**Background**

Molecular biology laboratories keep small light-sensitive samples, such as dyes and labelled probes, in single-use tubes. They mix, spin, heat and freeze a sample in the same tube, often with a pipette in the other hand. We need an amber conical microcentrifuge tube of 0.6 mL nominal size, with its closure.

**Goals**

- Hold 0.55 mL of sample below the closure. The last 5 µL must stand at least 1 mm deep for a pipette coming from above.
- Open and shut with one gloved hand, at no more than 15 N to open and 35 N to shut. There must be no loose closure to put down or mix up.
- Stay shut and tight for 10 minutes at 95 °C with a full sample.
- Survive 30,000 × g in a rotor that fits.
- Store at −80 °C. Survive 15 minutes in an autoclave at 121 °C, empty and open.
- Block most light below 450 nm, with the liquid level still visible.
- Weigh at most 0.6 g empty.
- Cost at most 1.5 euro cents to make, before sterilising.

**Constraints**

- Volume is 20 million a year.
- The tube hangs by its rim in rotor and block holes of 8.1 mm, with 30 mm clear below the seat face. Outside the hole, nothing may stand below that face.
- It also hangs in our storage box, which has 7.75 mm holes in a square grid at 12 mm pitch. Every hole must be usable with the tubes shut.
- It meets water, buffers, ethanol and dilute bleach. No lubricant or other processing aid may reach the sample.
- We are a laboratory plastics firm with moulding, extrusion and thermoforming halls, a toolroom, and clean assembly and packing. Outside suppliers provide seals, films, compounds, turned and stamped parts, printing and irradiation.

---

Two loads shape this tube: its own weight in the rotor, and the pressure under the lid in a heating block. I expect about 0.5 g of plastic and, brim full, 0.7 mL of liquid, so 1.2 g. At 30,000 × g that is 0.0012 × 30,000 × 9.81 = 353 N on the rim. At 95 °C, heated air squeezed by the expanding liquid, plus water vapour, gives about 0.13 MPa above atmosphere. On a 6.5 mm bore (33 mm²) that lifts the lid with 4.3 N.

**One piece or several**

A screw cap with a gasket would seal well, but it makes three pieces to mould or buy, 60 million a year, and it needs two hands. A separate push-in stopper can be mislaid. At 1.5 cents I want no assembly of parts at all, so tube, hinge and cap are one injection moulding, made open and then folded shut.

That settles the material. Polycarbonate is stiffer but will not make a hinge that folds repeatedly. Low-density polyethylene folds well but melts below 121 °C. Medical polypropylene folds, survives the autoclave and resists ethanol and dilute bleach. Amber masterbatch goes into the same melt and leaves it translucent.

**Hanging in two sizes of hole**

A 7.9 mm barrel would suit the 8.1 mm rotor hole but not the box. I take 7.7 mm at the neck. The plug swells it slightly, to an estimated 7.73 mm, which leaves 0.02 mm in the 7.75 mm hole before any moulding tolerance.

The wall is caught between strength and volume. As a safe bound I count the whole 353 N at the shoulder, 15 mm above the tip. A 0.4 mm wall has 8.7 mm² of section there, so 41 MPa, and polypropylene yields at about 33. A 0.8 mm wall leaves only 0.54 mL under the plug. A nominal 0.6 mm gives 12.8 mm² and 28 MPa, and holds 0.62 mL. Liquid pressure peaks in its effect about 12 mm above the tip: with the tube brim full, 5.5 MPa × 2.7 mm / 0.6 mm is 25 MPa of hoop stress.

The cone starts at that 15 mm shoulder. Carried up to 22 mm it would gather the pellet more steeply, but the volume falls to about 0.52 mL. Inside, the tip has a 1.3 mm radius, so 5 µL stands 1.4 mm deep. A 3 mm radius would leave it under 0.8 mm.

The flange is 9.9 mm across and 1.6 mm thick. Its flat underside runs from 8.1 to about 9.5 mm diameter. Less the notch for the catch, that is 18.4 mm², so the seat bears 19 MPa. The notch stops short of the hole's edge, which leaves the ring unbroken. The tube reaches 28.9 mm below the seat.

**A lid that fits a 12 mm grid**

Shut, the product is 15.5 mm long over cap and hinge, so it cannot lie along a row. It must lie diagonally, where the next tube in line is 17.0 mm away. The rows beside it are then only 8.5 mm off to the side, and a straight-sided cap 9.9 mm wide would collide with them. I make the cap a rounded diamond with flanks falling away at 22°. Neighbouring flanks then clear each other by 1.1 mm.

**Sealing and staying shut**

The seal is a hollow plug with a 0.4 mm wall, flaring to a 6.62 mm lip in the 6.50 mm bore. The 0.12 mm of squeeze is the only seal, so there is no gasket to buy. The plug's end is 6.22 mm across and enters a mouth flared to 7.36 mm. On the way in, the lip passes a shallow 6.42 mm bead and comes to rest at its foot, 2.45 mm below the rim. The cap's rim and two lands beside the plug then stop on the flange.

Could friction alone hold the lid? I estimate 48 N of lip pressure when cold, which at a friction of 0.2 gives about 10 N. Near 100 °C the plastic keeps less than a fifth of its stiffness, and the hold drops to about 1.7 N against 4.3 N. The lid needs a positive catch.

A hook on the cap's nose therefore carries a barb that reaches in 0.2 mm under a 0.8 mm thick ledge on the flange, with 0.1 mm of play. The barb's holding face slopes 8°. The friction angle at 0.2 is 11°, so a straight pull does not slide it off. Below a friction of 0.14, only the nose's stiffness would hold it there. A thumb under the nose bends the nose up and swings the barb clear. The hook ends 0.1 mm above the flange's underside, so no rack can push it up.

The cap plate is 0.9 mm thick, with a 1.2 mm wide rim that makes the edge 1.25 mm high. Plate and rim carry the thumb's pull from the nose to the plug.

The hinge is a web 2.8 mm wide and 0.3 mm thick. A sharp crease would fix the cap's position rigidly. Folded into a loop 1.5 mm across, the web can give sideways and let the plug centre itself. On the tube side, a strap thins from 0.8 mm to the web, with a gusset under each edge. The gussets rise away from the seat face.

**What one shot asks of the shape**

The cap is moulded flat beside the mouth, plug upward, its axis 17 mm from the tube's. All the steel moves along the tube's axis. With 48 cavities and an 8 s cycle, 20 million pieces take about 930 hours a year, so one tool is enough.

I gate at the tip, where the floor is 0.93 mm thick. Melt rises evenly round the barrel with no weld line, then fills the cap through the web. That flow lines up the polymer across the fold, which is what lets it bend repeatedly.

Barrel and bore have 0.5° of draft, the bore from the lip's seat downward. The bead is an undercut of about 1%, stripped off the core while warm. The plug's lip is an undercut of about 5%. Its hollow widens toward the open end, so the inner pin withdraws first and the lip can spring inward. Gentle ramps on both should avoid any need for mould release. The barb would normally need a slide. Instead, a window through the nose, wider and longer than the barb, lets fixed steel form its holding face.

Only resin, colour, bags and irradiation are bought. The resin must be a radiation-stabilised grade, since ordinary polypropylene embrittles when irradiated. The order is: blend resin and colour, mould, eject open, fold while warm, press until the hook clicks, inspect, leak-test samples, bag, irradiate.

**Check against the brief**

- Sample volume: met, 0.62 mL under the plug against 0.55 mL.
- Last 5 µL: met, 1.4 mm deep against 1 mm.
- No loose closure: met by the hinge.
- One-handed use: to be tested. I estimate 9 to 11 N to open and 15 to 29 N to shut, depending on friction.
- 95 °C for 10 minutes: to be tested. I estimate the hot lid holds about 9 N against 4.3 N, but creep is not counted. The squeeze it leaves in the lip must be worked out, as the hook alone does not seal. Long boiling wants a clip.
- 30,000 × g: to be tested, in a rotor whose bore fits. I calculate 28 MPa or less against about 33, which is little margin. That leaves out creep, and the bending where the seat pushes up outside the wall's line. Both must be worked out first, and the wall thickened inward if they govern.
- −80 °C and 121 °C: to be tested. Polypropylene melts only near 160 °C but is brittle at −80 °C, so frozen tubes need drop tests. As ice, 0.55 mL becomes 0.60 mL, which fits under the plug. The hinge should not be worked while frozen, and the autoclave is for open tubes only.
- Light and visible level: to be tested on moulded walls at the chosen pigment dose.
- Empty mass: met, 0.48 g against 0.6 g.
- Cost: not costed. One moulding, no gasket, no slides and thin walls serve it. Resin, press time, inspection and packing must be priced against 1.5 cents.
- Rotor and block holes: met, 7.7 mm in 8.1 mm, 28.9 mm of the 30 mm below the seat and nothing outside the hole below it.
- Box, every hole usable: met if all tubes are turned to the same diagonal, with 1.1 mm between caps.
- Box, fit in the hole: not shown. The swollen barrel is only about 0.02 mm smaller than its hole, which moulding tolerance can use up. The neck must be drawn smaller, then tested in the box.
- Chemicals and clean contact: polypropylene suits the liquids, and the mould is meant to run without release agent. To be tested.

Two more weak spots stay open. The lip's squeeze needs seal diameters held to about ±0.02 mm, tighter than general moulding. Lip and bore shrink together in one shot, and each lot is leak-tested. The tool must prove that tolerance before release. The nose also works hard: I estimate its corners come close to yield at each opening, so the barb cannot go deeper than 0.2 mm. Their strain must be worked out, and the part of the nose that bends lengthened if they yield.

design.py (build123d, millimetres) builds the pieces and their assembly, and ends with product, the parts list, where each made piece names the folder of its shop programs. Its other words: bodies: what moves as one, the first standing still; joints: a tree, each at 0 in the pose drawn; holds_by: the pair that keeps a setting, or hand, or load; flexible: thin and springy; stops: copies that meet at the end of a range; order: each copy with the way it comes from, and how far; show: about six seconds of the product at work; stands: false if it is held, hung or bolted down; tube: a soft hose that may be pinched shut; flexes: a piece that bends as the hinge; bends: pressed aside as the other moves; yearly: how many are made in a year; spec: the ratings, loads, sizes and flows of such a product; turn: leaves its place by turning.

FILE: design.py
import math

from build123d import *


# Tube, hinge and cap are ONE moulding (make_moulding): one cavity and one shot make it open, and it is then folded shut.

RIM_Z = 30.53
BARREL_D, DRAFT = 7.7, 0.5
SHOULDER_Z, TIP_R = 15, 1.9
FLANGE_D, FLANGE_T = 9.9, 1.6
EDGE_R, BLEND_R = 0.4, 0.2
WALL, DEPTH = 0.6, 29.6
LEDGE_T, LEDGE_L = 0.8, 0.5  # catch for the hook

# Mouth: a flare, a shallow bead that the lip clicks past, and the lip's seat at the bead's foot; depths under the rim
MOUTH_D, BEAD_D, BORE_D = 7.36, 6.42, BARREL_D - 2 * WALL
BEAD_DEPTH, LIP_DEPTH = 1.5, 2.45

# Cap
CAP_L, CAP_H = 14.47, 1.25
SIDE_ANGLE, NOSE_R, TAIL_R, TOP_R, RAMP_L = 22, 2.2, 3.2, 0.6, 3
PLATE_T, CAP_RIM_W, NOSE_X, FLOOR_R = 0.9, 1.2, 4.9, 0.3  # plate and rims carry the thumb's pull from the solid nose to the plug
LAND_W = 4.8  # a land from plug to rim at each side stops the cap on the flange
DISH_D, DISH_DEPTH = 3.8, 0.15  # thinned centre

# Plug: an even wall that flares to the lip, which is SQUEEZE larger than the bore and is the only seal
PLUG_D, WAIST_D, PLUG_T, PLUG_REACH, PLUG_END_BORE = 6.3, 6.35, 0.4, 2.8, 5.85
SQUEEZE = 0.12

# Hook, and the window through which the mould forms its barb. It ends above the flange's underside, clear of rack and rotor.
# The barb's face is too flat to slip under a pull; a thumb under the nose bends the nose up, and swings the barb off the ledge
WINDOW_X, WINDOW_L, WINDOW_W, WINDOW_R = 4.3, 2.2, 2.4, 0.6
HOOK_W, HOOK_H, HOOK_R, HOOK_LEAN, CHEEK_X, BACK_X = 3.2, 1.5, 0.7, 20, 5.4, 7
SHUT_OFF, WINDOW_LEAN = 3, 15  # draft of window, hook and the cap's edge
BARB, BARB_W, BARB_NOSE, BARB_SLOPE, BARB_PLAY = 0.2, 1.8, 0.1, 8, 0.1  # as deep a catch as the nose frees without yielding

# Living hinge
STRAP_W, WEB_T, LOOP_D = 2.8, 0.3, 1.5
STRAP_T, GUSSET_T = 0.8, 0.5
OPEN_PITCH = 17  # tube axis to plug axis as moulded

FLANGE_R, NECK_Z = FLANGE_D / 2, RIM_Z - FLANGE_T
CAP_END, TOP_Z = CAP_L / 2, RIM_Z + CAP_H
PLATE_Z = TOP_Z - PLATE_T
LIP_R, PLUG_END_Z = (BORE_D + SQUEEZE) / 2, RIM_Z - PLUG_REACH
PLUG_FLARE = [(PLUG_D / 2, RIM_Z - BLEND_R), (WAIST_D / 2, RIM_Z - BEAD_DEPTH), (LIP_R, RIM_Z - LIP_DEPTH)]
BARB_Z, HOOK_Z = RIM_Z - LEDGE_T - BARB_PLAY, RIM_Z - HOOK_H
FOLD_R = (LOOP_D - WEB_T) / 2  # to the middle of the web, which keeps its length
LOOP_X = -(OPEN_PITCH - math.pi * FOLD_R) / 2
WEB_Z, CAP_WEB_Z = RIM_Z - FOLD_R, RIM_Z + FOLD_R  # middle of the web at the tube and at the cap: the mould parts there
UNFOLD = Pos(-OPEN_PITCH, 0, 2 * RIM_Z) * Rot(0, 180, 0)  # takes the shut cap to where it is moulded


def tan(angle):
    return math.tan(math.radians(angle))


def wall_line(top, tip_r, floor_z):
    """From top down the drafted barrel and the cone, and round the tip to the axis."""
    shoulder = Vector(top[0] - (top[1] - SHOULDER_Z) * tan(DRAFT), SHOULDER_Z)
    centre = Vector(0, floor_z + tip_r)
    reach = shoulder - centre
    touch = math.atan2(reach.Y, reach.X) - math.acos(tip_r / reach.length)
    foot = centre + Vector(math.cos(touch), math.sin(touch)) * tip_r
    return [Polyline(top, shoulder, foot), RadiusArc(foot, (0, floor_z), tip_r)]


def tube_inside():
    # 0.62 mL lie under the plug
    mouth, crest, seat = (MOUTH_D / 2, RIM_Z), (BEAD_D / 2, RIM_Z - BEAD_DEPTH), (BORE_D / 2, RIM_Z - LIP_DEPTH)
    with BuildPart() as inside:
        with BuildSketch(Plane.XZ):
            with BuildLine():
                Polyline((0, RIM_Z - DEPTH), (0, RIM_Z), mouth)
                TangentArc(crest, mouth, tangent=(0, 1))
                Line(crest, seat)
                add(wall_line(seat, TIP_R - WALL, RIM_Z - DEPTH))
            make_face()
        revolve()
    return inside.part


def window():
    """Goes through the cap's nose and on down the inside of the hook; its floor is the barb's holding face."""
    taper, lean = (TOP_Z - HOOK_Z) * tan(SHUT_OFF), (TOP_Z - HOOK_Z) * tan(WINDOW_LEAN)
    with BuildPart() as pocket:
        with BuildSketch(Plane((WINDOW_X, 0, TOP_Z))):
            RectangleRounded(WINDOW_L, WINDOW_W, WINDOW_R, align=(Align.MIN, Align.CENTER))
        with BuildSketch(Plane((WINDOW_X + taper, 0, HOOK_Z))):
            RectangleRounded(WINDOW_L - taper - lean, WINDOW_W - 2 * taper, WINDOW_R, align=(Align.MIN, Align.CENTER))
        loft(ruled=True)
        split(bisect_by=Plane((FLANGE_R, 0, BARB_Z), z_dir=(-tan(BARB_SLOPE), 0, 1)))
    return pocket.part


def plug_inside():
    """The plug's hollow, which widens toward its end, and the cap's thinned centre."""
    wall = [(r - PLUG_T, z) for r, z in PLUG_FLARE[1:]]
    with BuildPart() as inside:
        with BuildSketch(Plane.XZ):
            Polygon((0, PLATE_Z + DISH_DEPTH), (DISH_D / 2, PLATE_Z + DISH_DEPTH), (PLUG_D / 2 - PLUG_T, PLATE_Z), *wall,
                    (PLUG_END_BORE / 2, PLUG_END_Z), (0, PLUG_END_Z), align=None)
        revolve()
    return inside.part


def hook():
    """Solid as yet: the window hollows it to a back between two cheeks."""
    root, toe, heel = (CHEEK_X, RIM_Z), (CHEEK_X + HOOK_H * tan(SHUT_OFF), HOOK_Z), (BACK_X - HOOK_H * tan(HOOK_LEAN), HOOK_Z)
    with BuildPart() as block:
        with BuildSketch(Plane.XZ) as leg:
            Polygon(root, toe, heel, (BACK_X, RIM_Z), (CHEEK_X, PLATE_Z), (NOSE_X, RIM_Z), align=None)
            fillet(leg.vertices().sort_by_distance(heel)[0], HOOK_R)
            fillet(leg.vertices().sort_by_distance(root)[0], EDGE_R)
        extrude(amount=HOOK_W / 2, both=True)
        draft(block.faces().filter_by(Plane.XZ), Plane.XY.offset(RIM_Z), -SHUT_OFF)
        # barb with its lead-in
        with BuildSketch(Plane.XZ):
            tip_x = FLANGE_R - BARB
            Polygon((tip_x, BARB_Z), (tip_x, BARB_Z - BARB_NOSE), (FLANGE_R, HOOK_Z), toe, (toe[0], BARB_Z + BLEND_R), align=None)
        extrude(amount=BARB_W / 2, both=True)
    return block.part


def half_web(side, folded):
    """The web from the tube's strap (side -1) or from the cap (side 1) to its middle."""
    end_x = LOOP_X if folded else -OPEN_PITCH / 2
    with BuildPart() as web:
        with BuildSketch(Plane.XZ):
            if folded:
                with Locations((LOOP_X, RIM_Z)):
                    Circle(LOOP_D / 2)
                    Circle(LOOP_D / 2 - WEB_T, mode=Mode.SUBTRACT)
                    Rectangle(LOOP_D, LOOP_D, align=(Align.MAX, Align.MIN if side > 0 else Align.MAX), mode=Mode.INTERSECT)
            with Locations((end_x, RIM_Z + side * FOLD_R)):
                Rectangle(EDGE_R - CAP_END - end_x, WEB_T, align=(Align.MIN, Align.CENTER))
        extrude(amount=STRAP_W / 2, both=True)
    return web.part


def make_tube(folded=True):
    barrel_r, ledge_z = BARREL_D / 2, RIM_Z - LEDGE_T
    web_end = [(-CAP_END, WEB_Z - WEB_T / 2), (-CAP_END, WEB_Z + WEB_T / 2)]
    with BuildPart() as tube:
        # flange, barrel, cone and tip
        with BuildSketch(Plane.XZ) as outline:
            with BuildLine():
                seat_edge = (FLANGE_R - (WEB_Z - NECK_Z) * tan(DRAFT), NECK_Z)
                Polyline((0, 0), (0, RIM_Z), (FLANGE_R, RIM_Z), (FLANGE_R, WEB_Z), seat_edge, (barrel_r, NECK_Z))
                add(wall_line((barrel_r, NECK_Z), TIP_R, 0))
            make_face()
            fillet(outline.vertices().sort_by_distance((FLANGE_R, RIM_Z))[0], EDGE_R)
            fillet([v for v in outline.vertices() if math.isclose(v.Y, NECK_Z)], BLEND_R)
        revolve()
        # flat under the flange's edge, which leaves the ledge
        with BuildSketch(Plane.XZ) as flat:
            corner = (FLANGE_R - LEDGE_L, ledge_z)
            Polygon(corner, (corner[0] - FLANGE_T * tan(DRAFT), ledge_z - FLANGE_T), (CAP_END, ledge_z), align=None)
            fillet(flat.vertices().sort_by_distance(corner)[0], BLEND_R)
        extrude(amount=FLANGE_R, both=True, mode=Mode.SUBTRACT)
        # strap, which thins toward the web
        with BuildSketch(Plane.XZ):
            Polygon(*web_end, (STRAP_T - CAP_END, RIM_Z), (-barrel_r, RIM_Z), (-barrel_r, RIM_Z - STRAP_T), (-FLANGE_R, RIM_Z - STRAP_T), align=None)
        extrude(amount=STRAP_W / 2, both=True)
        # a gusset under each edge of the strap
        with BuildSketch(*[Plane.XZ.offset(side * (STRAP_W - GUSSET_T) / 2) for side in (1, -1)]):
            Polygon(*web_end, (-barrel_r, WEB_Z), (-barrel_r, NECK_Z), align=None)
        extrude(amount=GUSSET_T / 2, both=True)
        add(half_web(-1, folded))
        add(tube_inside(), mode=Mode.SUBTRACT)
    return tube.part


def make_cap(folded=True):
    apex_y = FLANGE_R / math.cos(math.radians(SIDE_ANGLE))
    end_y = apex_y - CAP_END * tan(SIDE_ANGLE)
    collar_r, root_x, web_top = PLUG_D / 2 + BLEND_R, BLEND_R - CAP_END, CAP_WEB_Z + WEB_T / 2
    with BuildPart() as cap:
        # rounded diamond, as wide as the flange, with a bowed nose for the thumb
        with BuildSketch(Plane.XY.offset(CAP_WEB_Z)) as plan:
            Polygon((CAP_END, -end_y), (CAP_END, end_y), (0, apex_y), (-CAP_END, end_y), (-CAP_END, -end_y), (0, -apex_y), align=None)
            with Locations((-FLANGE_R, 0)):
                Circle(CAP_END + FLANGE_R, mode=Mode.INTERSECT)
            fillet([v for v in plan.vertices() if abs(v.X) < FLANGE_R], FLANGE_R)
            fillet([v for v in plan.vertices() if v.X > FLANGE_R and abs(v.Y) > STRAP_W / 2], NOSE_R)
            fillet(plan.vertices().group_by(Axis.X)[0], TAIL_R)
        extrude(amount=-FOLD_R)
        draft(cap.faces().filter_by(Axis.Z, reverse=True), Plane.XY.offset(CAP_WEB_Z), -SHUT_OFF)
        extrude(plan.sketch, amount=TOP_Z - CAP_WEB_Z)
        fillet(cap.edges().group_by(Axis.Z)[-1], TOP_R)
        # top and underside fall away to the web
        with BuildSketch(Plane.XZ):
            with BuildLine():
                ramp = TangentArc((RAMP_L - CAP_END, TOP_Z), (root_x, web_top), tangent=(-1, 0))
                Polyline(ramp @ 1, (LOOP_X, web_top), (LOOP_X, TOP_Z), ramp @ 0)
            make_face()
            Polygon((root_x, web_top - WEB_T), (LOOP_X, web_top - WEB_T), (LOOP_X, RIM_Z), (STRAP_T - CAP_END, RIM_Z), align=None)
        extrude(amount=FLANGE_R, both=True, mode=Mode.SUBTRACT)
        # hollow underside, which leaves the rim, the two lands and the solid nose
        with BuildSketch(Plane.XY.offset(RIM_Z)) as hollow:
            add(plan.sketch_local)
            offset(amount=-CAP_RIM_W)
            Rectangle(LAND_W, FLANGE_D, mode=Mode.SUBTRACT)
            with Locations((NOSE_X, 0)):
                Rectangle(CAP_L, FLANGE_D, align=(Align.MIN, Align.CENTER), mode=Mode.SUBTRACT)
            fillet([v for v in hollow.vertices() if round(abs(v.X), 2) in (LAND_W / 2, NOSE_X)], EDGE_R)
        extrude(amount=CAP_H - PLATE_T, mode=Mode.SUBTRACT)
        fillet(cap.edges(Select.LAST).group_by(Axis.Z)[-1], FLOOR_R)
        # plug with its lip and rounded lead-in
        with BuildSketch(Plane.XZ):
            with BuildLine():
                lead_in = TangentArc(PLUG_FLARE[-1], (LIP_R - PLUG_T / 2, PLUG_END_Z), tangent=(0, -1))
                Polyline(lead_in @ 1, (0, PLUG_END_Z), (0, PLATE_Z), (collar_r + BLEND_R, PLATE_Z), (collar_r, RIM_Z), *PLUG_FLARE)
            make_face()
        revolve()
        add(plug_inside(), mode=Mode.SUBTRACT)
        add(hook())
        add(window(), mode=Mode.SUBTRACT)
        add(half_web(1, folded))
    return cap.part


def make_moulding():
    """The whole product as it leaves the mould: one solid, the cap lying open beside the mouth."""
    return make_tube(folded=False) + UNFOLD * make_cap(folded=False)


if __name__ == "__main__":
    assembly = Compound(children=[
        Location((0, 0, 0)) * make_tube(),  # Tube-1
        Location((0, 0, 0)) * make_cap(),  # Cap-1
    ])

AMBER_PP = {"material": "PP medical", "finish": "#a4461a plastic", "set": True}
FOLD = {"at": [LOOP_X - FOLD_R, 0, RIM_Z], "axis": [0, -1, 0]}
PAIR = ["Cap-1", "Tube-1"]
OPEN = 135

product = {
    "name": "Amber microcentrifuge tube, 0.6 mL, with locking snap cap (one moulding)",
    "yearly": 20_000_000,
    "stands": False,
    "pieces": {"Tube": {"folder": "tube", **AMBER_PP}, "Cap": {"folder": "cap", **AMBER_PP, "flexible": True}},
    "bodies": {"tube": ["Tube-1"], "cap": ["Cap-1"]},
    "joints": [{"name": "lid", "type": "hinge", "on": "tube", "moves": "cap", **FOLD, "range": [0, 180], "flexes": "Cap-1", "holds_by": PAIR}],
    "stops": [{"joint": "lid", "at": 0, "between": PAIR}],
    "bends": [PAIR],
    "order": [{"put": ["Tube-1"]}, {"put": ["Cap-1"], "turn": {**FOLD, "angle": 180}, "from": [-1, 0, 0], "travel": 2}],
    "show": [{"move": {"lid": 20}, "seconds": 1}, {"move": {"lid": OPEN}, "seconds": 2},
             {"move": {"lid": 15}, "seconds": 2}, {"move": {"lid": 0}, "seconds": 1}],
    "spec": {
        "size": [CAP_END - LOOP_X + LOOP_D / 2, FLANGE_D, TOP_Z], "grams": 0.48,
        "mates": [["Tube-1", "tube 0.5"]],
        # 121 C and the autoclave hold with the cap open, and the hinge is not worked while frozen
        "wetted": PAIR, "meets": ["water", "ethanol", "bleach", "autoclave"], "range_c": [-80, 121], "rcf": 30000,
        "acts": [
            {"act": "tube from hole", "mate": "tube 0.5 hole", "from": 0, "to": NECK_Z, "grip": "Tube-1", "at": [0, -FLANGE_R, RIM_Z - FLANGE_T / 2],
             "by": ["weight"], "curve": [[0, 0.01], [NECK_Z, 0.01]], "source": "worked"},
            # the nose bends and frees the barb, the lip slips and passes the bead, and the web swings the cap up by itself
            {"act": "snap cap open", "joint": "lid", "from": 0, "to": OPEN, "grip": "Cap-1", "at": [(BACK_X + CAP_END) / 2, 0, RIM_Z], "hold": "Tube-1",
             "by": [PAIR], "curve": [[0, 0], [0.7, 3], [1.9, 9], [2.1, 6], [5, 7], [7.5, 8.5], [10, 3], [12, -0.2], [110, 0], [OPEN, 0.1]], "source": "worked"},
            # the web folds, the lip passes the bead, the barb rides over the flange and clicks, and the lands meet the flange
            {"act": "snap cap close", "joint": "lid", "from": OPEN, "to": 0, "grip": "Cap-1", "at": [0, 0, TOP_Z], "hold": "Tube-1",
             "by": [PAIR], "curve": [[OPEN, -0.1], [110, 0], [14, 0.4], [11, 13], [9, 21], [6, 18], [4.5, 21], [2, 11], [0.5, 8], [0, 21]], "source": "worked"},
            {"act": "tube into hole", "mate": "tube 0.5 hole", "from": NECK_Z, "to": 0, "grip": "Tube-1", "at": [0, -FLANGE_R, RIM_Z - FLANGE_T / 2],
             "by": ["weight"], "curve": [[NECK_Z, -0.01], [0.1, -0.01], [0, 0.5]], "source": "worked"},
        ],
    },
}
